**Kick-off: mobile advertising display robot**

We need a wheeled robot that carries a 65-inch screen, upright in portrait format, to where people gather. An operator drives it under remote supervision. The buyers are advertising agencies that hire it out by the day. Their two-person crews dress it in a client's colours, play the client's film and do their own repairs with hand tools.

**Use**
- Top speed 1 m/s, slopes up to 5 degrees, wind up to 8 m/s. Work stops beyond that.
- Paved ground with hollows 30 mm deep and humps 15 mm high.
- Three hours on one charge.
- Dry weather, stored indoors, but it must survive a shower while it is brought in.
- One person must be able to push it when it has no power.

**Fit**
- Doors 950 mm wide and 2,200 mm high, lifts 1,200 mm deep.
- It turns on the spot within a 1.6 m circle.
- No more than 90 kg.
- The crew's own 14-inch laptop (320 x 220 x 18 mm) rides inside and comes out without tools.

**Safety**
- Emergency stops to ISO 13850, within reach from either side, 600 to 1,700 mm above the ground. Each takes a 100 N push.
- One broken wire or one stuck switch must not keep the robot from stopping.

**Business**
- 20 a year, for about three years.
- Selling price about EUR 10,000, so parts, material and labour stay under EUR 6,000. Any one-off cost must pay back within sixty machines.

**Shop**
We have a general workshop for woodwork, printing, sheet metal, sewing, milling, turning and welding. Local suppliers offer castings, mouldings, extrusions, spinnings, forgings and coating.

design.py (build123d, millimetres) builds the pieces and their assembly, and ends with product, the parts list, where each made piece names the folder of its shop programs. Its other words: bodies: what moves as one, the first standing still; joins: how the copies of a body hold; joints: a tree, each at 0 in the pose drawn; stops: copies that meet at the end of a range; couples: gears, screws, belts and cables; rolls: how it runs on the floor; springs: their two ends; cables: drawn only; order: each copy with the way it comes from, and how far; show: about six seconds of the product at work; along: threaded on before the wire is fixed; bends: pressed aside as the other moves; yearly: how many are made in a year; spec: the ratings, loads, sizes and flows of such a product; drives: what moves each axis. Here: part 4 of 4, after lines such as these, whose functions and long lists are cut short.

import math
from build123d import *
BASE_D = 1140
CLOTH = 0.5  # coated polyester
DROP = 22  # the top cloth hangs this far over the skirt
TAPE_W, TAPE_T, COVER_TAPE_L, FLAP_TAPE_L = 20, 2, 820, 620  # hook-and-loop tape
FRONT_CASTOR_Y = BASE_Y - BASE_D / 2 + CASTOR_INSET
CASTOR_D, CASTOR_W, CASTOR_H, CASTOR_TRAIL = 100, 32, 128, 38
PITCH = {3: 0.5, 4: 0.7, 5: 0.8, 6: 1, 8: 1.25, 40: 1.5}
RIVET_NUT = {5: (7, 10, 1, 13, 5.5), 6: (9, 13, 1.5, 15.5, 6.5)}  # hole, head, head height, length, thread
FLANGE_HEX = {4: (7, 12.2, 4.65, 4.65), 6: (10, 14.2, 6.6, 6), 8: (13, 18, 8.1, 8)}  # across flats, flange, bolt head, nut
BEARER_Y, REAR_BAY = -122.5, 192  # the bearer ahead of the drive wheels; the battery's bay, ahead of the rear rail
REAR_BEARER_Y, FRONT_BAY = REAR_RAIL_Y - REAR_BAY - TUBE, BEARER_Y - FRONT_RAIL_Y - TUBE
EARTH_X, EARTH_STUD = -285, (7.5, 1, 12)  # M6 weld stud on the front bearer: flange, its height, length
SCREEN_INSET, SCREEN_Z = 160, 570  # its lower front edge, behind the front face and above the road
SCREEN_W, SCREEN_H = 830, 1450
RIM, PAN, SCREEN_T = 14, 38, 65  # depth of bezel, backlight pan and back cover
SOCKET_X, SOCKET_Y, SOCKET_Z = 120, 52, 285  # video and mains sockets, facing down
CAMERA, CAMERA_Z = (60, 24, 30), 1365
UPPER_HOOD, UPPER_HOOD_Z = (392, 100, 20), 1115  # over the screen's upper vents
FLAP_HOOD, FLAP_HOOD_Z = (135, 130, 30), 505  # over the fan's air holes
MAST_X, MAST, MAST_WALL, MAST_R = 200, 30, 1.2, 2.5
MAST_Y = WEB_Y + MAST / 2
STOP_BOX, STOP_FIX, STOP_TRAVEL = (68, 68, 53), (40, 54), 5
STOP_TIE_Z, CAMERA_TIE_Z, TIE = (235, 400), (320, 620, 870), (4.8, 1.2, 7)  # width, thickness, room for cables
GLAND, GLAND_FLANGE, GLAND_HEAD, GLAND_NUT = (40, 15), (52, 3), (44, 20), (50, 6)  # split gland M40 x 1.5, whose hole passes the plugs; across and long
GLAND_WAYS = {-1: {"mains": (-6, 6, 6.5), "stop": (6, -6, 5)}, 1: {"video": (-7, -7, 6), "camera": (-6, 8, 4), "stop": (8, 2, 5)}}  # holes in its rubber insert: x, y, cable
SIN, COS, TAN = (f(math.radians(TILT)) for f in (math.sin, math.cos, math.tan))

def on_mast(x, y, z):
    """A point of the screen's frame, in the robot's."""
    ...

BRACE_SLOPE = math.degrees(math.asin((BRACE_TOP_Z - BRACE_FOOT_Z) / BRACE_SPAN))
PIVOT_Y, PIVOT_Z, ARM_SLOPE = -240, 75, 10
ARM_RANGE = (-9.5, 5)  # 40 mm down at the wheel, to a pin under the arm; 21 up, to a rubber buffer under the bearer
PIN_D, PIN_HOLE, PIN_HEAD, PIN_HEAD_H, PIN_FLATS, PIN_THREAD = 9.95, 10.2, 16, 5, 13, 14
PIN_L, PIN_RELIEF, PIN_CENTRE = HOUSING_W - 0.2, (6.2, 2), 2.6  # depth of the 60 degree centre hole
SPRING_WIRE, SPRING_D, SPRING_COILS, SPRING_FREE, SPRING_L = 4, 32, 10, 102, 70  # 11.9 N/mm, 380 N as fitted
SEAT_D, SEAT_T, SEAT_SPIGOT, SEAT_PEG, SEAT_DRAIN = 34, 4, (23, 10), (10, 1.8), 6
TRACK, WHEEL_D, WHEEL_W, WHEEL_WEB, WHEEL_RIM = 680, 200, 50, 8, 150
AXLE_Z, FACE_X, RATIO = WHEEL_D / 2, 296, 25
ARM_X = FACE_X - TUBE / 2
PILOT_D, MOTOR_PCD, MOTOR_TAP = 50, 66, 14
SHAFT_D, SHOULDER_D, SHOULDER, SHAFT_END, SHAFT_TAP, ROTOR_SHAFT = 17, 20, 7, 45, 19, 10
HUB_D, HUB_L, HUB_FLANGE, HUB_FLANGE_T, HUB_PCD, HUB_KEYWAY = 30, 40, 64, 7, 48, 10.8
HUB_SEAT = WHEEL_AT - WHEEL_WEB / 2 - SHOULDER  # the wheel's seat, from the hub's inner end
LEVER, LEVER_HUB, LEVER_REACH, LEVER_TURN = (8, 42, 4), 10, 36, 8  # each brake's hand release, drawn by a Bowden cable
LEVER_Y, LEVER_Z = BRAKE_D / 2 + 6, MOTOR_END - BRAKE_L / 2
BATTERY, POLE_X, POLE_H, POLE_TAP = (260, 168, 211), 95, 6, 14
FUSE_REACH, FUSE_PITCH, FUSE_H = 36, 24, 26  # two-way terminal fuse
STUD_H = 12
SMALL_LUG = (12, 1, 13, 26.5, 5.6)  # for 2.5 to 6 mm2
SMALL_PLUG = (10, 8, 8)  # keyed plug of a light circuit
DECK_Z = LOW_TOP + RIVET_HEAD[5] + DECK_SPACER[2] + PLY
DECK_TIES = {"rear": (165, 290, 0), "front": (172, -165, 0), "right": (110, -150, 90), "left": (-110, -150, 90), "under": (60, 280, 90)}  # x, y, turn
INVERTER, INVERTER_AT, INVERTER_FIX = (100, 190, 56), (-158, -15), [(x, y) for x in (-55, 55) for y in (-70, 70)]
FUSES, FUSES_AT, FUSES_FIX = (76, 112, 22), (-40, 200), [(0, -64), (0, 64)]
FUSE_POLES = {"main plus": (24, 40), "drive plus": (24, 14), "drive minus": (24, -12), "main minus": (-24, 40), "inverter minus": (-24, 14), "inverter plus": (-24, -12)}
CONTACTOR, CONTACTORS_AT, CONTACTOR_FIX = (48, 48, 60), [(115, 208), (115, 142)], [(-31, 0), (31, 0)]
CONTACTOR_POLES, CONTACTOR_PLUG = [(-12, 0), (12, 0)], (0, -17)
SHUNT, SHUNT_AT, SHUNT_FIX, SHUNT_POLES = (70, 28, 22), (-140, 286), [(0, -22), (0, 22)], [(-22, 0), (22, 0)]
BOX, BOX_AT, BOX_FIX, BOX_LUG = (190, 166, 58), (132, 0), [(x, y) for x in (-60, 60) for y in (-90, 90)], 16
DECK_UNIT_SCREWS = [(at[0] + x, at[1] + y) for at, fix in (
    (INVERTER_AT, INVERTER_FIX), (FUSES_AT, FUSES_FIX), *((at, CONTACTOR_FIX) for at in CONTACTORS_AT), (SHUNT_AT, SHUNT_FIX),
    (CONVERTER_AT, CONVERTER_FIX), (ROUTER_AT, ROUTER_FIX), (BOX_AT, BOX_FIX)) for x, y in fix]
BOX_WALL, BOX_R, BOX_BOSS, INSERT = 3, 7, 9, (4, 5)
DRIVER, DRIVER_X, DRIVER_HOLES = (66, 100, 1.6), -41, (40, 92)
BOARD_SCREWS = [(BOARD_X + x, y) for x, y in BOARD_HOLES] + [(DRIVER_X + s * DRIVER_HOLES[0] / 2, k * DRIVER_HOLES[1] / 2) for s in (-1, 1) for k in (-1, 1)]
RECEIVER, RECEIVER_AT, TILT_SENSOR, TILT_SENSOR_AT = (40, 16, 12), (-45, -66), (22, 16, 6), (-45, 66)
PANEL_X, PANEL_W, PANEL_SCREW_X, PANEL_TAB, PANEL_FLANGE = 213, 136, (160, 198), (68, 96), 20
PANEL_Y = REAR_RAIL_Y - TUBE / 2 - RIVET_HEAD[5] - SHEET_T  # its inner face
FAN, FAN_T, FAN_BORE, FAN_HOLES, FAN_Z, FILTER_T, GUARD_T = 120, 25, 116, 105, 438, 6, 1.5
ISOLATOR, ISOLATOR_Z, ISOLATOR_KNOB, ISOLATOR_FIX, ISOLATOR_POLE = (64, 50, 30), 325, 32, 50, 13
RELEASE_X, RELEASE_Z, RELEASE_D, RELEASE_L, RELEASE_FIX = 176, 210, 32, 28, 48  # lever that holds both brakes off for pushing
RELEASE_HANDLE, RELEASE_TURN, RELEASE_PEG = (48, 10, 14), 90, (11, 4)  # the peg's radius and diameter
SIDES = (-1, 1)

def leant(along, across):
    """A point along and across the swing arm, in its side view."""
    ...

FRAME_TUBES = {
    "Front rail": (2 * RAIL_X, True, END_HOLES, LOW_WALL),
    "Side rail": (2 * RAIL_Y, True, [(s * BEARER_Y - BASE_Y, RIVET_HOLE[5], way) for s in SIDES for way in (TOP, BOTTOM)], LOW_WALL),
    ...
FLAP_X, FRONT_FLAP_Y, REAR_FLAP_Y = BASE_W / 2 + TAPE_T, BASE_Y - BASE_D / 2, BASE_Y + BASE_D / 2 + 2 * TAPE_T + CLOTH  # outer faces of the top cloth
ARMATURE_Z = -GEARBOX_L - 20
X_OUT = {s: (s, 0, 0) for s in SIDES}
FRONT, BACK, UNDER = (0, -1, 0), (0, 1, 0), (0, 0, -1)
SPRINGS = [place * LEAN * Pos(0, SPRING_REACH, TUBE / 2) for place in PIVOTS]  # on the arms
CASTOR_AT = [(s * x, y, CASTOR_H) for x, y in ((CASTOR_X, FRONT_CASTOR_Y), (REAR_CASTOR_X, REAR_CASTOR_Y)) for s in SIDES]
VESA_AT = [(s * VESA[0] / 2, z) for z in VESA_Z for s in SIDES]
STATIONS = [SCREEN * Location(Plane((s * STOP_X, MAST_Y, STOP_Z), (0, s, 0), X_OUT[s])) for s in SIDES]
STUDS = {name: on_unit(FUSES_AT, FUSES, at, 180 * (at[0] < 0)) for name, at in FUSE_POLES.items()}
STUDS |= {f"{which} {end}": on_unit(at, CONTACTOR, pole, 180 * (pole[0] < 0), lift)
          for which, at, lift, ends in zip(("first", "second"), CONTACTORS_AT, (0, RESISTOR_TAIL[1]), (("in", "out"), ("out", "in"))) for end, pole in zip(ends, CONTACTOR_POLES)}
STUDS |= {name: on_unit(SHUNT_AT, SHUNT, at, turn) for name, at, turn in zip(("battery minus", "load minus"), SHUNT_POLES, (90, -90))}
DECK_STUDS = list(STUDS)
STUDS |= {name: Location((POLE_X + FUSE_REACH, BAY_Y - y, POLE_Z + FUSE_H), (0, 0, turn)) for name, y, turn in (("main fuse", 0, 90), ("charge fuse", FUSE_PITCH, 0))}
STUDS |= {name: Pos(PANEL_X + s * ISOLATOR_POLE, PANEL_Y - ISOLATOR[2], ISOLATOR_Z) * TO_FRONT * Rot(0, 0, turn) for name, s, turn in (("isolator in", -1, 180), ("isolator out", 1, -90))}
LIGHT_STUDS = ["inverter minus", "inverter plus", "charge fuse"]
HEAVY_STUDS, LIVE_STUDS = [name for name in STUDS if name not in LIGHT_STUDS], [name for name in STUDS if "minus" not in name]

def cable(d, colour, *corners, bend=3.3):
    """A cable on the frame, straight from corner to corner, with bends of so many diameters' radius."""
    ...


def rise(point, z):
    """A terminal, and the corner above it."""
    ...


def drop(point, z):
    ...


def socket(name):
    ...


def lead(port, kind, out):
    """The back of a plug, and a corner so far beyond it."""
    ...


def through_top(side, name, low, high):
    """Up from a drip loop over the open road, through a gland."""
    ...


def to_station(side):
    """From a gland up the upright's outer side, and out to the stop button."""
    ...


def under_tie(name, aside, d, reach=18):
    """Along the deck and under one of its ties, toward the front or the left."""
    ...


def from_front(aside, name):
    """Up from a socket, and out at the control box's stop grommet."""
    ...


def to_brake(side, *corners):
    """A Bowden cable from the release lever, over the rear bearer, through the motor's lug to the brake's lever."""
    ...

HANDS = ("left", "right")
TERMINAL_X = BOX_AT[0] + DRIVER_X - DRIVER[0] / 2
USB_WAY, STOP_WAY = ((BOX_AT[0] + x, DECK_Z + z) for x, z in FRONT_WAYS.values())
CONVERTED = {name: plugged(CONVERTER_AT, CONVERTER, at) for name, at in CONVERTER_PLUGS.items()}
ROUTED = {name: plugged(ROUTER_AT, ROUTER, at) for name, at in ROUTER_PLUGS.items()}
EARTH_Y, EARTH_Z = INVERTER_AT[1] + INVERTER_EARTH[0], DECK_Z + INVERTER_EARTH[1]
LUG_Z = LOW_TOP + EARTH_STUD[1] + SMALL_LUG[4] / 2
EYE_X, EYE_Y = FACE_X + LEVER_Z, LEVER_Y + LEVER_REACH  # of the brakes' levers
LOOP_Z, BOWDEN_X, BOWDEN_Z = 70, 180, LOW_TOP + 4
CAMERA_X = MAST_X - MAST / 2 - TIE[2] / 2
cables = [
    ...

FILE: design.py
    cable(4, "black", *rise(CONVERTED["laptop"], 246), (*lead("power", "usb", 35)[1][:2], 246), *lead("power", "usb", 35)[::-1]),
    cable(4, "black", *rise(ROUTED["laptop"], 232), (*lead("router", "usb", 20)[1][:2], 232), *lead("router", "usb", 20)[::-1]),
    cable(3, "grey", *rise((BOX_AT[0] + RECEIVER_AT[0], RECEIVER_AT[1], DECK_Z + BOX_WALL + RECEIVER[2]), 210), *drop(socket("receiver"), 210)),
    cable(3, "grey", *rise((BOX_AT[0] + TILT_SENSOR_AT[0], TILT_SENSOR_AT[1], DECK_Z + BOX_WALL + TILT_SENSOR[2]), 210), (160, TILT_SENSOR_AT[1], 210), *drop(socket("tilt"), 210)),
    cable(3, "grey", *rise((TERMINAL_X + DRIVER[0] - 7, -10, socket("driver")[2] + 8), 211), (TERMINAL_X + DRIVER[0] - 7, -49, 211), (145, -49, 211), *drop(socket("driver"), 211)),
    cable(4, "blue", (*socket("usb")[:2], USB_WAY[1]), (USB_WAY[0], -115, USB_WAY[1]), *under_tie("front", 6, 4), (205, -212, DECK_Z + 8), *lead("board", "usb", 25)[::-1]),
    cable(5, "yellow", *from_front(3, "right stop"), *under_tie("front", -5, 5, 14), (200, -205, 215), (255, -225, 210), *through_top(1, "stop", 135, 625), *to_station(1)),
    cable(5, "yellow", *from_front(-3, "left stop"), (150, -150, DECK_Z + 2.5), under_tie("right", 0, 5)[1], *((s * 60, -171, DECK_Z + 2.5) for s in (1, -1)), *under_tie("left", 0, 5),
          (-226, -165, DECK_Z + 5), (-232, -245, DECK_Z + 5), *through_top(-1, "stop", 140, 625), *to_station(-1)),
    cable(6, "black", *lead("video", "hdmi", 55), *through_top(1, "video", 140, 650), on_mast(SOCKET_X + 30, SCREEN_T, 150), *lead("screen video", "hdmi", 50)[::-1]),
    cable(4, "black", *lead("camera", "usb", 45), *through_top(1, "camera", 175, 640), on_mast(MAST_X + MAST, MAST_Y + MAST, 130), on_mast(CAMERA_X - 4, MAST_Y + MAST, 145),
          *(on_mast(CAMERA_X, MAST_Y + 12, z) for z in (STOP_TIE_Z[0] - 18, CAMERA_TIE_Z[-1] + 60)), on_mast(30, SCREEN_T + UPPER_HOOD[2] + 3, UPPER_HOOD_Z + 20),
          on_mast(0, PAN + 12, CAMERA_Z - 70), on_mast(0, PAN + 12, CAMERA_Z - CAMERA[1] / 2)),
    cable(6.5, "black", *lead("inverter", "mains", 25), (-255, -215, 205), *through_top(-1, "mains", 135, 650), on_mast(-SOCKET_X - 30, SCREEN_T, 150), *lead("screen mains", "mains", 50)[::-1]),
    cable(4, "green", (EARTH_X + SMALL_LUG[3], BEARER_Y, LUG_Z), (-240, BEARER_Y, LUG_Z), (-240, EARTH_Y, EARTH_Z), (INVERTER_AT[0] - INVERTER[0] / 2 - SMALL_PLUG[2], EARTH_Y, EARTH_Z)),
    to_brake(-1, (RELEASE_X + 9, DECK_TIES["under"][1] - 6, BOWDEN_Z), *under_tie("under", 0, 5, 25), (-BOWDEN_X, DECK_TIES["under"][1] - 6, AXLE_Z + 20)),
    to_brake(1, (RELEASE_X + 15, REAR_BEARER_Y - 30, BOWDEN_Z), (BOWDEN_X, 220, AXLE_Z)),
]


# ================================================================ product
def copies(name, first, last=None):
    """Copies 1 to first, or first to last."""
    return [f"{name}-{k}" for k in (range(first, last + 1) if last else range(1, first + 1))]


def share(name, each, k):
    """The copies that belong to the k-th of several like units."""
    return copies(name, k * each + 1, (k + 1) * each)


def put(names, way=(0, 0, 1), travel=40):
    return {"put": [names] if isinstance(names, str) else names, "from": list(way), "travel": travel}


def lead_in(names, *moves):
    return {"put": [names] if isinstance(names, str) else names, "path": [list(m) for m in moves]}


def made(name, material, finish, **more):
    return {name: {"folder": name.lower().replace(" ", "_"), "material": material, "finish": finish, **more}}


def unit(name, material, finish, grams, **more):
    return {"bought": name, "material": material, "finish": finish, "grams": grams, **more}


def thread(male, d, start, end):
    return {"male": male, "d": d, "pitch": PITCH[d], "from": list(start), "to": list(end)}


def tapped(d, places, top, depth):
    return [thread(False, d, (*at, top), (*at, top - depth)) for at in places]


def studded(places, base, way=1):
    return [thread(True, 6, (*at, base), (*at, base + way * STUD_H)) for at in places]


def circle(pcd):
    return [(s * pcd / math.sqrt(8), k * pcd / math.sqrt(8)) for s in SIDES for k in SIDES]


def gland(ways, grams):
    holes = ", ".join(f"{d:g}" for *_, d in ways.values())
    return unit(f"split cable gland M40 x 1.5, IP66, with gasket and rubber insert for cables of {holes} mm", "PA6", "black plastic", grams,
                threads=[thread(True, GLAND[0], (0, 0, 0), (0, 0, -GLAND[1]))])


def flange_bolt(d, length, grams, lock=""):
    return unit(f"hex flange bolt M{d} x {length}, class 8.8, zinc plated, DIN 6921{lock}", "steel, class 8.8", "zinc steel", grams,
                threads=[thread(True, d, (0, 0, min(0, 2 * d + 6 - length)), (0, 0, -length))])


def flange_nut(d, grams):
    return unit(f"serrated flange nut M{d}, class 8, zinc plated, DIN 6923", "steel, class 8", "zinc steel", grams, threads=tapped(d, [(0, 0)], FLANGE_HEX[d][3], FLANGE_HEX[d][3]))


def blind_nut(d, grams):
    _, _, head, length, threaded = RIVET_NUT[d]
    return unit(f"blind rivet nut M{d}, flat head, sheet 0.5-3, steel", "zinc steel", "zinc steel", grams, threads=tapped(d, [(0, 0)], head - length + threaded, threaded))


STEEL, ALUMINIUM, BLACK, CLOTH_BLACK = "mild steel S235", "aluminium 5052-H32", "black paint", "#101118 fabric"
GEARMOTOR = "DC gear motor 24 V 250 W, 120 rpm, 15 N m, planetary gearbox 25:1, with spring-applied brake 0.5 N m 7 W, hand release and magnetic encoder"
CASTOR = "trolley castor with 100 mm grey rubber wheel and M8 axle, 80 kg"
TELEVISION = "65-inch LCD television 230 V 150 W, double insulated, VESA 400 x 300"
WHEEL, BINDER_CLIP = "drive wheel 200 x 50, rubber tyre on a flanged centre, 150 kg", "binder clip 25 mm"
AXIAL_FAN, BATTERY_SWITCH = "cooling fan 120 mm, 24 V 3 W, for 14 to 30 V", "battery isolator switch 48 V 100 A, turning all round, with a detent each quarter turn"
BRAKE_RELEASE = "panel lever for two Bowden cables, 5 mm pull in a quarter turn, with a detent at each end and a positive-opening switch, 2 NC"
STOP_STATION = "emergency stop station 68 x 68, 40 mm head, latching, 2 NC"

pieces = {}
for name in (*FRAME_TUBES, "Edge strip", "Castor pad", "Rear castor pad", "Mast plate", "Brace lug", "Swing arm", "Pivot boss", "Upright", "Brace", "Mast sleeve", "Brace sleeve"):
    pieces |= made(name, STEEL, BLACK)
for name in ("Screen rail", "Screen ledge", "Battery tray", "Wheel guard", "Stop bracket", "Service panel"):
    pieces |= made(name, ALUMINIUM, BLACK)
for name in ("Top cloth", "Front cloth", "Left cloth", "Right cloth", "Rear cloth", "Service flap"):
    pieces |= made(name, "fabric", CLOTH_BLACK)
for name in ("Upper vent hood", "Lower vent hood", "Flap hood"):
    pieces |= made(name, "ASA", "black plastic")
pieces |= {
    **made("Housing cheek", "structural steel S355", BLACK),
    **made("Housing roof", "structural steel S355", BLACK),
    **made("Motor plate", "structural steel S355", BLACK),
    **made("Pivot pin", "steel C45", "zinc steel", threads=[thread(True, 8, (0, 0, -PIN_L - PIN_RELIEF[1]), (0, 0, -PIN_L - PIN_THREAD))]),
    **made("Wheel hub", "free-cutting steel 11SMnPb30", "zinc steel", threads=tapped(6, circle(HUB_PCD), HUB_SEAT, HUB_FLANGE_T)),
    **made("Spring", "spring steel", BLACK),
    **made("Spring seat", "acetal (POM)", "black plastic"),
    **made("Screen spacer", "aluminium 6061-T6", "aluminium"),
    **made("Screen washer", "rubber EPDM", "black rubber"),
    **made("Ledge strip", "rubber EPDM", "black rubber"),
    **made("Battery mat", "rubber EPDM", "black rubber"),
    **made("Laptop pad", "foam", "dark grey foam"),
    **made("Equipment deck", "plywood", BLACK),
    **made("Top panel", "plywood", BLACK),
    **made("Control box", "ABS", "light grey plastic"),
    **made("Control box lid", "ABS", "light grey plastic"),
    **made("Control board", "FR4", "green"),

    "Screen bezel": unit(TELEVISION, "PC-ABS", "black plastic", 1100),
    "LCD panel": unit(TELEVISION, "glass", "#f0c9cf plastic", 8700),
    "Backlight pan": unit(TELEVISION, "galvanised steel", "black paint", 8900),
    "LED strip": unit(TELEVISION, "aluminium", "white plastic", 70),
    "Screen back": unit(TELEVISION, "PC-ABS", "black plastic", 1600, threads=[thread(False, 8, (x, SCREEN_T, z), (x, SCREEN_T - 20, z)) for x, z in VESA_AT]),
    "Screen power board": unit(TELEVISION, "FR4", "#c9a24a plastic", 620),
    "Screen video board": unit(TELEVISION, "FR4", "green plastic", 260),
    "Screen timing board": unit(TELEVISION, "FR4", "green plastic", 60),
    "Screen speaker": unit(TELEVISION, "steel", "zinc steel", 170),
    "Camera": unit("wide-angle USB camera 5 V 1 W, with adhesive foot", "ABS", "black plastic", 50),

    "Castor plate": unit(CASTOR, "zinc steel", "zinc steel", 295),
    "Castor fork": unit(CASTOR, "zinc steel", "zinc steel", 304),
    "Castor wheel": unit(CASTOR, "rubber", "#5c5b58 rubber", 208),
    "Gearbox case": unit(GEARMOTOR, "aluminium", "aluminium", 780, threads=tapped(6, circle(MOTOR_PCD), 0, MOTOR_TAP)),
    "Output shaft": unit(GEARMOTOR, "steel", "bright steel", 600, threads=tapped(6, [(0, 0)], SHAFT_END, SHAFT_TAP)),
    "Output bearing inner ring": unit(GEARMOTOR, "bearing steel", "bright steel", 20),
    "Output bearing outer ring": unit(GEARMOTOR, "bearing steel", "bright steel", 45),
    "Shaft seal": unit(GEARMOTOR, "rubber NBR", "black rubber", 6),
    "Motor stator": unit(GEARMOTOR, "steel", "black paint", 1050),
    "Motor rotor": unit(GEARMOTOR, "steel and copper", "copper", 800),
    "Brake body": unit(GEARMOTOR, "steel", "zinc steel", 280),
    "Brake lever": unit(GEARMOTOR, "steel", "zinc steel", 14),
    "Brake disc": unit(GEARMOTOR, "aluminium with linings", "dark grey paint", 20),
    "Encoder ring": unit(GEARMOTOR, "ferrite", "dark grey paint", 7),
    "Encoder reader": unit(GEARMOTOR, "PA6", "black plastic", 18),
    "Wheel centre": unit(WHEEL, "PA6-GF30", "light grey plastic", 240),
    "Drive tyre": unit(WHEEL, "rubber", "black rubber", 680),
    "Shaft key": unit("parallel key DIN6885 A 5 x 5 x 25, steel C45", "steel C45", "bright steel", 4.7),
    "Arm buffer": unit("push-in rubber buffer 18 x 10, for a 6 mm hole", "rubber EPDM", "black rubber", 3),
    "Pivot bush": unit("flanged plain bush 10 x 12 x 10, flange 18, plastic", "filled pa6 with solid lubricant", "dark grey plastic", 0.7),

    "Battery": unit("LiFePO4 battery 25.6 V 50 Ah, with 100 A protection board and thermistor", "ABS", "dark grey plastic", 11000,
                    threads=tapped(8, [(s * POLE_X, 0) for s in SIDES], BATTERY[2] + POLE_H, POLE_TAP)),
    "Main fuse": unit("two-way terminal fuse holder, insulated, with fuses 58 V 80 A and 15 A and M6 studs", "PA6", "red plastic", 95,
                      threads=studded([(FUSE_REACH, 0), (FUSE_REACH, -FUSE_PITCH)], FUSE_H)),
    "Battery lug": unit("tubular cable lug M8 for 10 mm2", "tinned copper", "tin", 4),
    "Terminal boot": unit("insulating boot for an M8 battery terminal", "rubber EPDM", "black rubber", 12),
    "Power lug": unit("tubular cable lug M6 for 10 mm2", "tinned copper", "tin", 3.5),
    "Stud boot": unit("insulating boot with side entry, for an M6 stud with its lug and nut", "rubber EPDM", "red rubber", 4),
    "Socket cap": unit("tethered rubber cap for a 22 mm socket", "rubber EPDM", "black rubber", 3),
    "Deck spacer": unit("round spacer 16 x 15 for M5, aluminium", "aluminium", "aluminium", 7.2),
    "Hub washer": unit("extra large washer M6, ISO 7094, zinc plated", "steel", "zinc steel", 5.4),
    "Earth stud": unit("weld stud M6 x 12, ISO 13918 PT, steel 4.8, copper plated", STEEL, "copper plated steel", 2.3, threads=[thread(True, 6, (0, 0, EARTH_STUD[1]), (0, 0, EARTH_STUD[2]))]),
    "Deck washer": unit("large washer M5, ISO 7093, zinc plated", "steel", "zinc steel", 1.4),
    "Battery strap": unit("webbing strap 25 mm with cam buckle", "fabric", "black fabric", 55),
    "Laptop strap": unit("webbing strap 25 mm with cam buckle, short", "fabric", "black fabric", 45),
    "Inverter": unit("sine inverter 24 V to 230 V 600 W, insulated output", "aluminium", "#2d5fa0 paint", 1400),
    "Fuse block": unit("fuse block 32 V 100 A, two MIDI and three blade fuses under a cover, with negative bus and M6 studs", "PA6", "black plastic", 210,
                       threads=studded(FUSE_POLES.values(), FUSES[2])),
    "Contactor": unit("DC contactor 80 A, coil 24 V 7 W, with linked auxiliary contact and M6 studs", "PA6", "dark grey plastic", 260, threads=studded(CONTACTOR_POLES, CONTACTOR[2])),
    "Precharge resistor": unit("precharge resistor 47 ohm 15 W, ceramic, with sleeved M6 ring terminals", "ceramic", "white plastic", 14),
    "Current shunt": unit("current shunt 100 A with I2C monitor and M6 studs", "brass", "brass", 90, threads=studded(SHUNT_POLES, SHUNT[2])),
    "Converter": unit("DC converter 24 V to 12 V and USB-C, 100 W", "aluminium", "aluminium", 220),
    "Mobile data router": unit("4G router 12 V 6 W with two aerials", "ABS", "white plastic", 180),
    "Laptop": unit("laptop 14 inch, USB-C 20 V 40 W", "aluminium", "grey paint", 1500),
    "Motor driver": unit("two-channel motor driver module 24 V, 2 x 30 A", "FR4", "#6a2c8c plastic", 130),
    "Radio receiver": unit("2.4 GHz radio control receiver 5 V, with adhesive pad", "ABS", "black plastic", 10),
    "Tilt sensor": unit("inertial tilt sensor module 5 V, I2C, with adhesive pad", "ABS", "blue plastic", 4),
    "Isolator switch": unit(BATTERY_SWITCH, "PA6", "black plastic", 130, threads=tapped(4, [(s * ISOLATOR_FIX / 2, 0) for s in SIDES], 0, 10)
                            + studded([(s * ISOLATOR_POLE, 0) for s in SIDES], -ISOLATOR[2], -1)),
    "Isolator knob": unit(BATTERY_SWITCH, "PA6", "red plastic", 15),
    "Charge socket": unit("three-pole charge socket 15 A with inhibit pin, flanged", "zinc", "nickel", 35),
    "Release body": unit(BRAKE_RELEASE, "PA6-GF30", "black plastic", 55),
    "Release lever": unit(BRAKE_RELEASE, "PA6-GF30", "yellow plastic", 20),
    "Emergency stop station": unit(STOP_STATION, "ABS", "yellow plastic", 125, threads=tapped(4, [(s * STOP_FIX[0] / 2, s * STOP_FIX[1] / 2) for s in SIDES], 10, 10)),
    "Emergency stop button": unit(STOP_STATION, "PA6", "red plastic", 14),
    "Fan frame": unit(AXIAL_FAN, "pbt, glass-filled", "black plastic", 100),
    "Fan rotor": unit(AXIAL_FAN, "pbt, glass-filled", "dark grey plastic", 70),
    "Fan filter": unit("finger guard with filter mat, 120 mm", "ABS", "black plastic", 35),  # drawn without its mat
    "Fan guard": unit("wire finger guard, 120 mm", "steel", "chrome", 35),
    "USB plug": unit("moulded USB plug of a ready-made lead", "PVC", "black plastic", 5),
    "HDMI plug": unit("moulded HDMI plug of a ready-made lead", "PVC", "black plastic", 9),
    "Mains plug": unit("moulded two-pole plug of a ready-made cord", "PVC", "black plastic", 18),

    "Binder clip": unit(BINDER_CLIP, "spring steel", "black paint", 3.2, flexible=True),
    "Clip handle": unit(BINDER_CLIP, "nickel-plated steel wire", "chrome", 0.9),
    "Cable tie": unit("cable tie 4.8 x 200, black UV-stable nylon, 220 N", "PA6", "black plastic", 1.2),
    "Deck tie": unit("cable tie 4.8 x 120, black UV-stable nylon, 220 N", "PA6", "black plastic", 0.8),
    "Box grommet": unit("snap-in cable grommet for a 20 mm hole, 3 mm panel", "PA6", "black plastic", 0.9, flexible=True),
    "Mains gland": gland(GLAND_WAYS[-1], 45),
    "Signal gland": gland(GLAND_WAYS[1], 45),
    "Gland nut": unit("lock nut M40 x 1.5 for a cable gland", "PA6", "black plastic", 7, threads=tapped(GLAND[0], [(0, 0)], GLAND_NUT[1], GLAND_NUT[1])),
    "Upright sealant": unit("polyurethane sealant, 6 ml", "polyurethane rubber", "black rubber", 7),
    "Lug sealant": unit("polyurethane sealant, 3 ml", "polyurethane rubber", "black rubber", 3),
    "Flap tape": unit("hook-and-loop tape 20 mm, one half self-adhesive", "polyester fabric", "black fabric", 9),
    "Upright cap": unit("tube end plug for tube 30 x 30 x 1-2.5", "polyethylene", "black plastic", 4.9),
    "Brace cap": unit("tube end plug for tube 20 x 20 x 1-2", "polyethylene", "black plastic", 2.2),
    "Tray bolt with thread lock": flange_bolt(6, 20, 8.9),
    "Tray rivet nut": blind_nut(6, 4),
    "Hub screw with thread lock": flange_bolt(6, 20, 8.9),
    "Castor bolt": flange_bolt(8, 16, 15.9),
    "Terminal bolt": flange_bolt(8, 12, 14.3),
    "Mast bolt": flange_bolt(8, 45, 26.6),
    "Rail bolt with thread lock": flange_bolt(8, 45, 26.6),
    "Wheel screw with thread lock": flange_bolt(6, 16, 8.2),
    "Brace head bolt": flange_bolt(8, 60, 32.5),
    "Brace foot bolt": flange_bolt(8, 35, 22.6),
    "Screen bolt with nylon patch": flange_bolt(8, 40, 24.6, ", with nylon patch"),
}
for names, entry in (
        (("Cover tape", "Top tape"), unit("hook-and-loop tape 20 mm, long, one half self-adhesive", "polyester fabric", "black fabric", 12)),
        (("Castor nut", "Rail nut", "Mast nut", "Brace nut"), flange_nut(8, 7.9)),
        (("Earth nut", "Stud nut"), flange_nut(6, 3.6)),
        (("Earth lug", "Small lug"), unit("crimp ring terminal M6, 2.5-6 mm2", "tinned copper", "tin", 2)),
        (("Unit nut", "Fan nut", "Socket nut", "Release nut"), flange_nut(4, 1.8)),
        (("Deck rivet nut", "Top rivet nut", "Panel rivet nut", "Stop rivet nut", "Guard rivet nut"), blind_nut(5, 1.9)),
        (("Panel screw with thread lock", "Stop bracket screw with thread lock", "Guard screw with thread lock"), {"bought": "ISO7380 M5x16"}),
        (("Isolator screw", "Station screw"), {"bought": "ISO7380 M4x10"}),
        (("Socket screw", "Release screw"), {"bought": "ISO7380 M4x12"})):
    pieces |= dict.fromkeys(names, entry)
pieces |= {name: {"bought": size} for name, size in (
    ("Motor screw with thread lock", "ISO4762 M6x16"), ("Deck screw with thread lock", "ISO7380 M5x35"), ("Unit screw", "ISO7380 M4x16"),
    ("Fan screw", "ISO7380 M4x40"), ("Top screw with thread lock", "ISO10642 M5x25"), ("Board screw", "ISO7045 M3x6"), ("Lid screw", "ISO7045 M3x8"), ("Box insert", "INSERT M3x5"),
    ("Pin washer", "ISO7089 M8"), ("Pin nut", "ISO7040 M8"))}

# ---- Bodies and joints
CORNERS = [f"{end} {hand}" for end in ("front", "rear") for hand in HANDS]
SCREEN_BACK, SCREEN_UP = (0, COS, -SIN), (0, SIN, COS)
SCREEN_FRONT = (0, -COS, SIN)
bodies = {"frame": ["Front rail-1"], "fan rotor": ["Fan rotor-1"], "isolator knob": ["Isolator knob-1"], "release lever": ["Release lever-1"]}
joints, couples, stops, springs, drives = [], [], [], [], []
for k, (side, hand) in enumerate(zip(SIDES, HANDS)):
    n, carrier = k + 1, f"{hand} swing arm"
    bodies[carrier] = [f"{name}-{n}" for name in ("Swing arm", "Pivot boss", "Motor plate", "Gearbox case", "Shaft seal", "Motor stator", "Brake body", "Encoder reader")] \
        + [f"Spring seat-{2 * k + 1}"] + share("Pivot bush", 2, k) + share("Output bearing outer ring", 2, k) + share("Motor screw with thread lock", 4, k)
    bodies[f"{hand} wheel"] = [f"{name}-{n}" for name in ("Output shaft", "Shaft key", "Wheel hub", "Hub washer", "Hub screw with thread lock", "Wheel centre", "Drive tyre")] \
        + share("Output bearing inner ring", 2, k) + share("Wheel screw with thread lock", 4, k)
    bodies[f"{hand} rotor"] = [f"{name}-{n}" for name in ("Motor rotor", "Brake disc", "Encoder ring")]
    bodies |= {f"{hand} brake lever": [f"Brake lever-{n}"], f"{hand} stop button": [f"Emergency stop button-{n}"]}
    joints += [
        {"name": carrier, "type": "hinge", "on": "frame", "moves": carrier, "at": [side * ARM_X, PIVOT_Y, PIVOT_Z], "axis": [1, 0, 0], "range": list(ARM_RANGE)},
        {"name": f"{hand} wheel", "type": "hinge", "on": carrier, "moves": f"{hand} wheel", "at": [side * TRACK / 2, 0, AXLE_Z], "axis": [1, 0, 0]},
        {"name": f"{hand} rotor", "type": "hinge", "on": carrier, "moves": f"{hand} rotor", "at": [side * (FACE_X + ARMATURE_Z), 0, AXLE_Z], "axis": [1, 0, 0]},
        {"name": f"{hand} brake lever", "type": "hinge", "on": carrier, "moves": f"{hand} brake lever", "at": [side * EYE_X, LEVER_Y, AXLE_Z], "axis": [0, 0, -side], "range": [0, LEVER_TURN]},
        {"name": f"{hand} stop button", "type": "slide", "on": "frame", "moves": f"{hand} stop button", "at": list((STATIONS[k] * Pos(0, 0, STOP_BOX[2])).position), "axis": list(X_OUT[-side]),
         "range": [0, STOP_TRAVEL], "holds_by": [f"Emergency stop button-{n}", f"Emergency stop station-{n}"]}]
    couples += [{"follows": f"{hand} rotor", "drive": f"{hand} wheel", "ratio": RATIO, "between": [f"Motor rotor-{n}", f"Output shaft-{n}"], "unit": True},
                {"follows": f"{hand} brake lever", "drive": "brake release", "ratio": LEVER_TURN / RELEASE_TURN, "cable": True}]
    drives.append({"joint": f"{hand} wheel", "by": [f"Motor stator-{n}", f"Motor rotor-{n}"], "rated": 15, "peak": 30, "speed": 573, "brake": True})  # held to 1 m/s
    stops += [{"joint": carrier, "at": end, "between": [f"Swing arm-{n}", other]} for end, other in zip(ARM_RANGE, (f"Pivot pin-{2 * n}", f"Arm buffer-{n}"))]
    foot, head = (list((SPRINGS[k] * Pos(0, 0, SEAT_T + z)).position) for z in (0, SPRING_L))
    springs.append({"copy": f"Spring-{n}", "from": [carrier, foot], "to": ["frame", head]})
for n, (corner, (x, y, z)) in enumerate(zip(CORNERS, CASTOR_AT), 1):
    bodies |= {f"{corner} fork": [f"Castor fork-{n}"], f"{corner} castor wheel": [f"Castor wheel-{n}"]}
    joints += [
        {"name": f"{corner} swivel", "type": "hinge", "on": "frame", "moves": f"{corner} fork", "at": [x, y, z], "axis": [0, 0, 1]},
        {"name": f"{corner} castor wheel", "type": "hinge", "on": f"{corner} fork", "moves": f"{corner} castor wheel", "at": [x, y - CASTOR_TRAIL, CASTOR_D / 2], "axis": [1, 0, 0]}]
joints += [
    {"name": "fan", "type": "hinge", "on": "frame", "moves": "fan rotor", "at": [PANEL_X, PANEL_Y - FAN_T / 2, FAN_Z], "axis": [0, 1, 0]},
    {"name": "isolator", "type": "hinge", "on": "frame", "moves": "isolator knob", "at": [PANEL_X, PANEL_Y, ISOLATOR_Z], "axis": [0, 1, 0],
     "holds_by": ["Isolator knob-1", "Isolator switch-1"]},
    {"name": "brake release", "type": "hinge", "on": "frame", "moves": "release lever", "at": [RELEASE_X, PANEL_Y, RELEASE_Z], "axis": [0, 1, 0],
     "range": [0, RELEASE_TURN], "holds_by": ["Release lever-1", "Release body-1"]}]
stops += [{"joint": "brake release", "at": end, "between": ["Release lever-1", "Release body-1"]} for end in (0, RELEASE_TURN)]

# ---- Joins: the frame is MIG welded
# "solder": crush sleeves are silver brazed with a torch, after the welding and before the coat
# "crimp": rivet nuts are set with a hand tool, and drawn without their bulge
# "press": plugs are held by their contacts' springs and pull out by hand; the box's inserts are melted in
# "sew", "glue": each tape is a hook half and a loop half, drawn as one, and peels apart by hand
# "tie": the straps are drawn tight by their cam buckles
welds = [("Earth stud-1", "Bearer-1")]
joins = []
for k in range(2):
    n, upper_ends = k + 1, ("Upper front rail-1", "Upper rear rail-1")
    welds += [(f"{name}-{n}", other) for name, others in (
        ("Side rail", ("Front rail-1", "Lower rear rail-1", "Bearer-1", "Rear bearer-1", f"Castor pad-{n}", f"Rear castor pad-{n}", f"Post-{n + 2}")),
        ("Upper side rail", (*upper_ends, f"Post-{n + 2}")), ("Mast rail", (*upper_ends, f"Mast plate-{n + 2}", f"Brace lug-{n}")),
        ("Castor rail", ("Front rail-1", "Bearer-1", f"Castor pad-{n}", f"Mast plate-{n}")),
        ("Post", ("Front rail-1", "Upper front rail-1")), ("Edge strip", ("Front rail-1", "Upper front rail-1", f"Post-{n}")),
        ("Castor pad", ["Front rail-1"]), ("Rear castor pad", ["Lower rear rail-1"]),
        ("Housing roof", share("Housing cheek", 2, k)), ("Swing arm", (f"Pivot boss-{n}", f"Motor plate-{n}"))) for other in others]
    welds += [(c, "Bearer-1") for c in share("Housing cheek", 2, k)] + [(f"Housing cheek-{n + 1}", f"Castor rail-{n}")]
    welds += [(f"Post-{n + 2}", other) for other in ("Lower rear rail-1", "Upper rear rail-1")]
    joins += [[c, f"Upright-{n}", "solder"] for c in share("Mast sleeve", 8, k)] + [[c, f"Brace-{n}", "solder"] for c in share("Brace sleeve", 2, k)]
    joins += [[c, f"{tube}-{n}", "press"] for tube in ("Upright", "Brace") for c in share(f"{tube} cap", 2, k)]
    joins += [[c, f"Pivot boss-{n}", "press"] for c in share("Pivot bush", 2, k)]
    joins += [[f"Laptop pad-{n}", "Equipment deck-1", "glue"], [f"Battery strap-{n}", "Battery-1", "tie"], [f"Battery strap-{n}", "Battery tray-1", "tie"],
              [f"Upright sealant-{n}", "Top panel-1", "glue"], [f"Upright sealant-{n}", f"Upright-{n}", "glue"],
              [f"Lug sealant-{n}", "Top panel-1", "glue"], [f"Lug sealant-{n}", f"Brace lug-{n}", "glue"],
              [f"Arm buffer-{n}", "Bearer-1", "press"], [f"Terminal boot-{n}", f"Terminal bolt-{n}", "press"],
              [f"Top tape-{n}", f"{HANDS[k].title()} cloth-1", "sew"], [f"Top tape-{n}", "Top cloth-1", "sew"]]
joins += [[*pair, "weld"] for pair in welds]
for name, hosts in (
        ("Tray rivet nut", ["Rear bearer-1"] * 2 + ["Lower rear rail-1"] * 2),
        ("Deck rivet nut", ["Front rail-1"] * 2 + ["Bearer-1"] * 2 + ["Rear bearer-1"] * 2), ("Panel rivet nut", ["Lower rear rail-1"] * 2 + ["Upper rear rail-1"] * 2),
        ("Top rivet nut", ["Upper front rail-1", "Upper rear rail-1"] * 2 + ["Upper side rail-1"] * 2 + ["Upper side rail-2"] * 2),
        ("Guard rivet nut", [host for rail in copies("Side rail", 2) for host in ("Bearer-1", rail, rail)]), ("Stop rivet nut", ["Upright-1"] * 2 + ["Upright-2"] * 2)):
    joins += [[f"{name}-{n}", host, "crimp"] for n, host in enumerate(hosts, 1)]
for n, (cloth, *tubes) in enumerate((("Left cloth-1", "Side rail-1", "Upper side rail-1"), ("Right cloth-1", "Side rail-2", "Upper side rail-2"), ("Rear cloth-1", "Lower rear rail-1", "Upper rear rail-1")), 1):
    joins += [[f"Cover tape-{n + 3 * j}", other, how] for j, tube in enumerate(tubes) for other, how in ((cloth, "sew"), (tube, "glue"))]
joins += [[c, other, "sew"] for c, cloth in zip(copies("Flap tape", 3), ("Rear cloth-1", "Rear cloth-1", "Top cloth-1")) for other in (cloth, "Service flap-1")]
joins += [[f"Stud boot-{n}", f"Stud nut-{list(STUDS).index(name) + 1}", "press"] for n, name in enumerate(LIVE_STUDS, 1)]
joins += [[c, "Equipment deck-1", "tie"] for c in copies("Deck tie", len(DECK_TIES))]
joins += [[c, "Screen back-1", "glue"] for c in copies("Screen washer", 4) + ["Upper vent hood-1", "Lower vent hood-1"]]
joins += [[f"{hand} cloth-1", "Rear cloth-1", "sew"] for hand in ("Left", "Right")]
joins += [[f"Binder clip-{n + 1}", other, "clamp"] for n in range(6) for other in ("Front cloth-1", f"Edge strip-{n // 3 + 1}")]
joins += [[c, "Control box-1", "press"] for c in copies("Box insert", 14)] + [[c, "Control box-1", "snap"] for c in copies("Box grommet", 7)]
joins += [[c, "Laptop-1", "press"] for c in copies("USB plug", 4) + ["HDMI plug-1"]]
joins += [[f"Cable tie-{n}", f"Upright-{1 + (n > len(STOP_TIE_Z))}", "tie"] for n in range(1, 8)]
joins += [["Laptop strap-1", "Laptop-1", "tie"], ["Laptop strap-1", "Equipment deck-1", "tie"],
          ["Mains plug-1", "Inverter-1", "press"], ["Mains plug-2", "Screen back-1", "press"], ["HDMI plug-2", "Screen back-1", "press"],
          ["Ledge strip-1", "Screen ledge-1", "glue"], ["Battery mat-1", "Battery tray-1", "glue"], ["Camera-1", "Backlight pan-1", "glue"],
          ["Radio receiver-1", "Control box-1", "glue"], ["Tilt sensor-1", "Control box-1", "glue"],
          ["Flap hood-1", "Service flap-1", "glue"], ["Socket cap-1", "Charge socket-1", "press"]]


# ---- Order of assembly
def castor_steps(k):
    return [put([f"Castor {part}-{k + 1}" for part in ("plate", "fork", "wheel")], UNDER, 140), put(share("Castor bolt", 4, k)), put(share("Castor nut", 4, k), UNDER, 140)]


def terminal_steps(names, way=(0, 0, 1), travel=40):
    """Lugs, nuts and boots of these studs."""
    layers = ((("Power lug", HEAVY_STUDS), ("Small lug", LIGHT_STUDS)), (("Stud nut", STUDS),), (("Stud boot", LIVE_STUDS),))
    return [put([f"{piece}-{n}" for piece, studs in layer for n, name in enumerate(studs, 1) if name in names], way, travel) for layer in layers]


def scaled(way, length):
    return [v * length for v in way]


THROUGH_REAR = (0, 0, 100), (0, 320, 0)
ALONG_SPRING = (0, *leant(0, 1))
order = [{"group": f"{hand} spring housing", "steps": [put(f"Housing roof-{n}"), put(f"Housing cheek-{2 * n - 1}", X_OUT[-1]), put(f"Housing cheek-{2 * n}", X_OUT[1])]}
         for n, hand in enumerate(HANDS, 1)]
order += [{"group": "welded frame", "steps": [
    put("Front rail-1"), put(copies("Side rail", 2)), put("Lower rear rail-1"), put(["Bearer-1", "Rear bearer-1"]), put(copies("Castor rail", 2)),
    put(copies("Castor pad", 2) + copies("Rear castor pad", 2), UNDER), *(lead_in(f"@{hand} spring housing", (0, -30, 0), (0, 0, -140)) for hand in HANDS),
    put(copies("Mast plate", 2), travel=60), put(copies("Post", 4)),
    put("Upper front rail-1"), put(copies("Upper side rail", 2)), put("Upper rear rail-1"), put(copies("Mast rail", 2)),
    put(copies("Mast plate", 3, 4), travel=140), put(copies("Brace lug", 2)), put(copies("Edge strip", 2), FRONT), put("Earth stud-1")]},
    put("@welded frame"),
    put(copies("Tray rivet nut", 2) + copies("Deck rivet nut", 3, 6), travel=450), put(copies("Panel rivet nut", 4), FRONT),
    lead_in(copies("Tray rivet nut", 3, 4), (0, 0, 40), (0, 60, 0)), lead_in(copies("Deck rivet nut", 2), (0, 0, 40), (0, -60, 0)), put(copies("Top rivet nut", 8)),
    *(lead_in(share("Guard rivet nut", 3, k), (0, 0, 40), scaled(X_OUT[side], 150)) for k, side in enumerate(SIDES)),
    put(copies("Arm buffer", 2), UNDER, 140), *(step for k in range(4) for step in castor_steps(k))]
for k, (side, hand) in enumerate(zip(SIDES, HANDS)):
    n, out, inward = k + 1, X_OUT[side], X_OUT[-side]
    gearmotor = [f"{name}-{n}" for name in ("Gearbox case", "Output shaft", "Shaft seal", "Motor stator", "Motor rotor", "Brake body", "Brake lever", "Brake disc", "Encoder ring", "Encoder reader")] \
        + share("Output bearing inner ring", 2, k) + share("Output bearing outer ring", 2, k)
    order += [
        {"group": f"{hand} suspension", "steps": [
            put(f"Swing arm-{n}"), put(f"Pivot boss-{n}", out, 90), put(f"Motor plate-{n}", out), put(f"Pivot bush-{2 * k + 1}", X_OUT[-1]), put(f"Pivot bush-{2 * n}", X_OUT[1]),
            put(f"Spring seat-{2 * k + 1}", ALONG_SPRING), put(f"Spring-{n}", ALONG_SPRING), put(f"Spring seat-{2 * n}", ALONG_SPRING)]},
        lead_in(f"@{hand} suspension", scaled(ALONG_SPRING, -20), (0, 0, -160)), put(share("Pivot pin", 2, k), inward, 150), put(share("Pin washer", 2, k), out, 80), put(share("Pin nut", 2, k), out, 80),
        lead_in(gearmotor, scaled(inward, SHAFT_END + 2), (0, 0, -160)), put(share("Motor screw with thread lock", 4, k), out, 140), put(f"Shaft key-{n}", (0, 0, -side)),
        lead_in(f"Wheel hub-{n}", scaled(out, HUB_L), (0, 0, -140)), lead_in([f"Wheel centre-{n}", f"Drive tyre-{n}"], scaled(out, 29), (0, 0, -220)),
        put(share("Wheel screw with thread lock", 4, k), out, 110), put(f"Hub washer-{n}", out, 110), put(f"Hub screw with thread lock-{n}", out, 110),
        lead_in(f"Wheel guard-{n}", (0, 0, 90), scaled(out, 150)), lead_in(share("Guard screw with thread lock", 3, k), (0, 0, 100), scaled(out, 150))]
order += [
    {"group": "service panel", "steps": [
        put("Service panel-1"), put(["Fan frame-1", "Fan rotor-1"], FRONT), put("Fan filter-1", BACK), put("Fan guard-1", FRONT), put(copies("Fan screw", 4), BACK, 50), put(copies("Fan nut", 4), FRONT),
        put(["Isolator switch-1", "Isolator knob-1"], FRONT), put(copies("Isolator screw", 2), BACK), put("Charge socket-1", BACK), put(copies("Socket screw", 2), BACK),
        put(copies("Socket nut", 2), FRONT), put(["Release body-1", "Release lever-1"], BACK), put(copies("Release screw", 2), BACK), put(copies("Release nut", 2), FRONT),
        put("Socket cap-1", BACK), *terminal_steps(("isolator in", "isolator out"), FRONT)]},
    lead_in("@service panel", (0, -60, 0), (-110, 0, 0), (0, 0, 480)), lead_in(copies("Panel screw with thread lock", 4), (0, -60, 0), (0, 0, 480)),
    lead_in("Battery tray-1", *THROUGH_REAR), lead_in(copies("Tray bolt with thread lock", 4), *THROUGH_REAR), lead_in("Battery mat-1", *THROUGH_REAR), lead_in("Battery-1", *THROUGH_REAR),
    {"put": copies("Battery strap", 2), "in_place": "threaded"},
    {"group": "control box", "steps": [
        put("Control box-1"), put(copies("Box insert", 14), travel=70), put(copies("Box grommet", 4), X_OUT[-1]), put(copies("Box grommet", 5, 6), FRONT), put("Box grommet-7", BACK),
        put(["Control board-1", "Motor driver-1", "Radio receiver-1", "Tilt sensor-1"], travel=70), put(copies("Board screw", len(BOARD_SCREWS)), travel=70),
        put("Control box lid-1"), put(copies("Lid screw", 4))]},
    {"group": "loaded deck", "steps": [
        put("Equipment deck-1"), put(["Inverter-1", "Fuse block-1", *copies("Contactor", 2), "Current shunt-1", "Converter-1", "Mobile data router-1"]), put("@control box"),
        put(copies("Unit screw", len(DECK_UNIT_SCREWS)), travel=70), put(copies("Unit nut", len(DECK_UNIT_SCREWS)), UNDER), put(copies("Laptop pad", 2)),
        put("Precharge resistor-1"), *terminal_steps(DECK_STUDS)]},
    put(copies("Deck spacer", 6)), lead_in("@loaded deck", (0, 0, 175), (0, 60, 0), (850, 0, 0)),
    lead_in(copies("Deck washer", 2), (0, 0, 30), (0, -60, 0)), put(copies("Deck washer", 3, 6), travel=450),
    lead_in(copies("Deck screw with thread lock", 2), (0, 0, 45), (0, -60, 0)), put(copies("Deck screw with thread lock", 3, 6), travel=450),
    put("Earth lug-1", travel=450), put("Earth nut-1", travel=450), {"put": copies("Deck tie", len(DECK_TIES)), "in_place": "tied"},
    put(["Main fuse-1", "Battery lug-1"], travel=260), put(copies("Terminal bolt", 2), travel=260), put(copies("Terminal boot", 2), travel=260),
    *terminal_steps(("main fuse", "charge fuse"), travel=260),
    lead_in("Mains plug-1", (0, -20, 0), (0, 0, 400)),
    put("Top panel-1", travel=80), put(copies("Top screw with thread lock", 8)),
    put(["Mains gland-1", "Signal gland-1"]), put(copies("Gland nut", 2), UNDER), put("Top cloth-1", travel=80)]
for k, (side, hand) in enumerate(zip(SIDES, HANDS)):
    n, out, inward, sleeves = k + 1, X_OUT[side], X_OUT[-side], share("Mast sleeve", 8, k)
    along_brace = (0, -math.cos(math.radians(BRACE_SLOPE)), math.sin(math.radians(BRACE_SLOPE)))
    order += [
        {"group": f"{hand} upright", "steps": [
            put(f"Upright-{n}"), put(sleeves[:5], out), put(sleeves[5:], SCREEN_BACK), put(f"Upright cap-{2 * k + 1}", scaled(SCREEN_UP, -1)), put(f"Upright cap-{2 * n}", SCREEN_UP)]},
        put(f"@{hand} upright", SCREEN_UP, 480), put(share("Mast bolt", 4, k), inward, 60), put(share("Mast nut", 4, k), out, 20),
        {"group": f"{hand} brace", "steps": [
            put(f"Brace-{n}"), put(share("Brace sleeve", 2, k), out), put(f"Brace cap-{2 * k + 1}", scaled(along_brace, -1)), put(f"Brace cap-{2 * n}", along_brace)]},
        put(f"@{hand} brace", BACK, 80), put(f"Brace head bolt-{n}", inward, 70), put(f"Brace foot bolt-{n}", out, 50),
        put(f"Brace nut-{2 * k + 1}", out), put(f"Brace nut-{2 * n}", inward)]
order += [
    {"put": copies("Upright sealant", 2) + copies("Lug sealant", 2), "in_place": "poured"},
    {"group": "skirt", "steps": [
        put("Rear cloth-1"), put("Left cloth-1", X_OUT[-1]), put("Right cloth-1", X_OUT[1]),
        *(put([f"Cover tape-{n}", f"Cover tape-{n + 3}"], way) for n, way in enumerate((X_OUT[1], X_OUT[-1], FRONT), 1)), put("Top tape-1", X_OUT[-1]), put("Top tape-2", X_OUT[1]),
        put(copies("Flap tape", 2), BACK), put("Service flap-1", BACK), put(["Flap tape-3", "Flap hood-1"], BACK)]},
    lead_in("@skirt", (0, 0, -DROP - 2), (0, BASE_D + 20, 0)),
    lead_in("Laptop-1", (0, 0, 90), (0, -440, 0)), {"put": ["Laptop strap-1"], "in_place": "threaded"},
    *(lead_in(names, (15 * side, 0, 0), (0, 0, 90), (-100 * side, 0, 0), (0, -440, 0)) for names, side in ((copies("USB plug", 2) + ["HDMI plug-1"], 1), (copies("USB plug", 3, 4), -1))),
    lead_in("Front cloth-1", (0, 0, -30), (0, -60, 0))]
order += [put([f"Binder clip-{n + 1}", *share("Clip handle", 2, n)], X_OUT[SIDES[n // 3]], 50) for n in range(6)]
for k, (side, hand) in enumerate(zip(SIDES, HANDS)):
    n, out = k + 1, X_OUT[side]
    order += [
        put(share("Stop rivet nut", 2, k), out),
        {"group": f"{hand} stop station", "steps": [
            put(f"Stop bracket-{n}"), put([f"Emergency stop station-{n}", f"Emergency stop button-{n}"], out), put(share("Station screw", 2, k), X_OUT[-side])]},
        put(f"@{hand} stop station", out), put(share("Stop bracket screw with thread lock", 2, k), out)]
order += [
    {"group": "ledge", "steps": [put("Screen ledge-1"), put("Ledge strip-1")]},
    put("@ledge", FRONT, 130), put(copies("Screen rail", 2), SCREEN_FRONT), put(copies("Rail bolt with thread lock", 6), SCREEN_BACK, 60), put(copies("Rail nut", 6), SCREEN_FRONT),
    {"group": "screen", "steps": [
        put([f"{name}-1" for name in ("Screen bezel", "LCD panel", "Backlight pan", "Screen back", "Screen power board", "Screen video board", "Screen timing board")]
            + copies("LED strip", 6) + copies("Screen speaker", 2)),
        put(copies("Screen washer", 4), SCREEN_BACK), put(copies("Screen spacer", 4), SCREEN_BACK), put(["Camera-1", "Upper vent hood-1", "Lower vent hood-1"], SCREEN_BACK)]},
    put("@screen", SCREEN_FRONT, 160), put(copies("Screen bolt with nylon patch", 4), SCREEN_BACK, 60), put(["HDMI plug-2", "Mains plug-2"], scaled(SCREEN_UP, -1), 20),
    {"put": copies("Cable tie", 7), "in_place": "tied"}]

product = {
    "name": "Mobile advertising display robot",
    "yearly": 20,
    "pieces": pieces,
    "bodies": bodies,
    "joins": joins,
    "joints": joints,
    "couples": couples,
    "stops": stops,
    "springs": springs,
    "bends": [[f"Arm buffer-{n}", f"Swing arm-{n}"] for n in (1, 2)],
    "drives": drives,
    "rolls": {"along": [0, 1, 0], "wheels": [[f"{hand} wheel", f"Drive tyre-{n}"] for n, hand in enumerate(HANDS, 1)]
              + [[f"{corner} castor wheel", f"Castor wheel-{n}"] for n, corner in enumerate(CORNERS, 1)]},
    "cables": cables,
    "order": order,
    "show": [
        {"light": True, "seconds": 0.5},
        {"move": {"roll": 900, "fan": 1440}, "seconds": 2},
        {"move": {"left swing arm": 4, "right swing arm": 4}, "seconds": 0.4},
        {"move": {"left swing arm": 0, "right swing arm": 0}, "seconds": 0.4},
        {"move": {f"{corner} swivel": 180 for corner in CORNERS}, "seconds": 1},
        {"move": {"roll": 0, "fan": 2880}, "seconds": 2}],
    "spec": {
        "size": [2 * FLAP_X, REAR_FLAP_Y - TAPE_T - CLOTH + FLAP_HOOD[2] - FRONT_CASTOR_Y + CASTOR_TRAIL + CASTOR_D / 2, round(SCREEN_Z + SCREEN_H * COS)],
        "grams": 87000,
        "volts": 25.6, "watts": 300, "run_hours": 3, "use": "outdoor",
        "loads": [{"on": "LCD panel-1", "newtons": 60, "way": list(SCREEN_BACK)}],  # wind of 8 m/s on the screen
    },
}
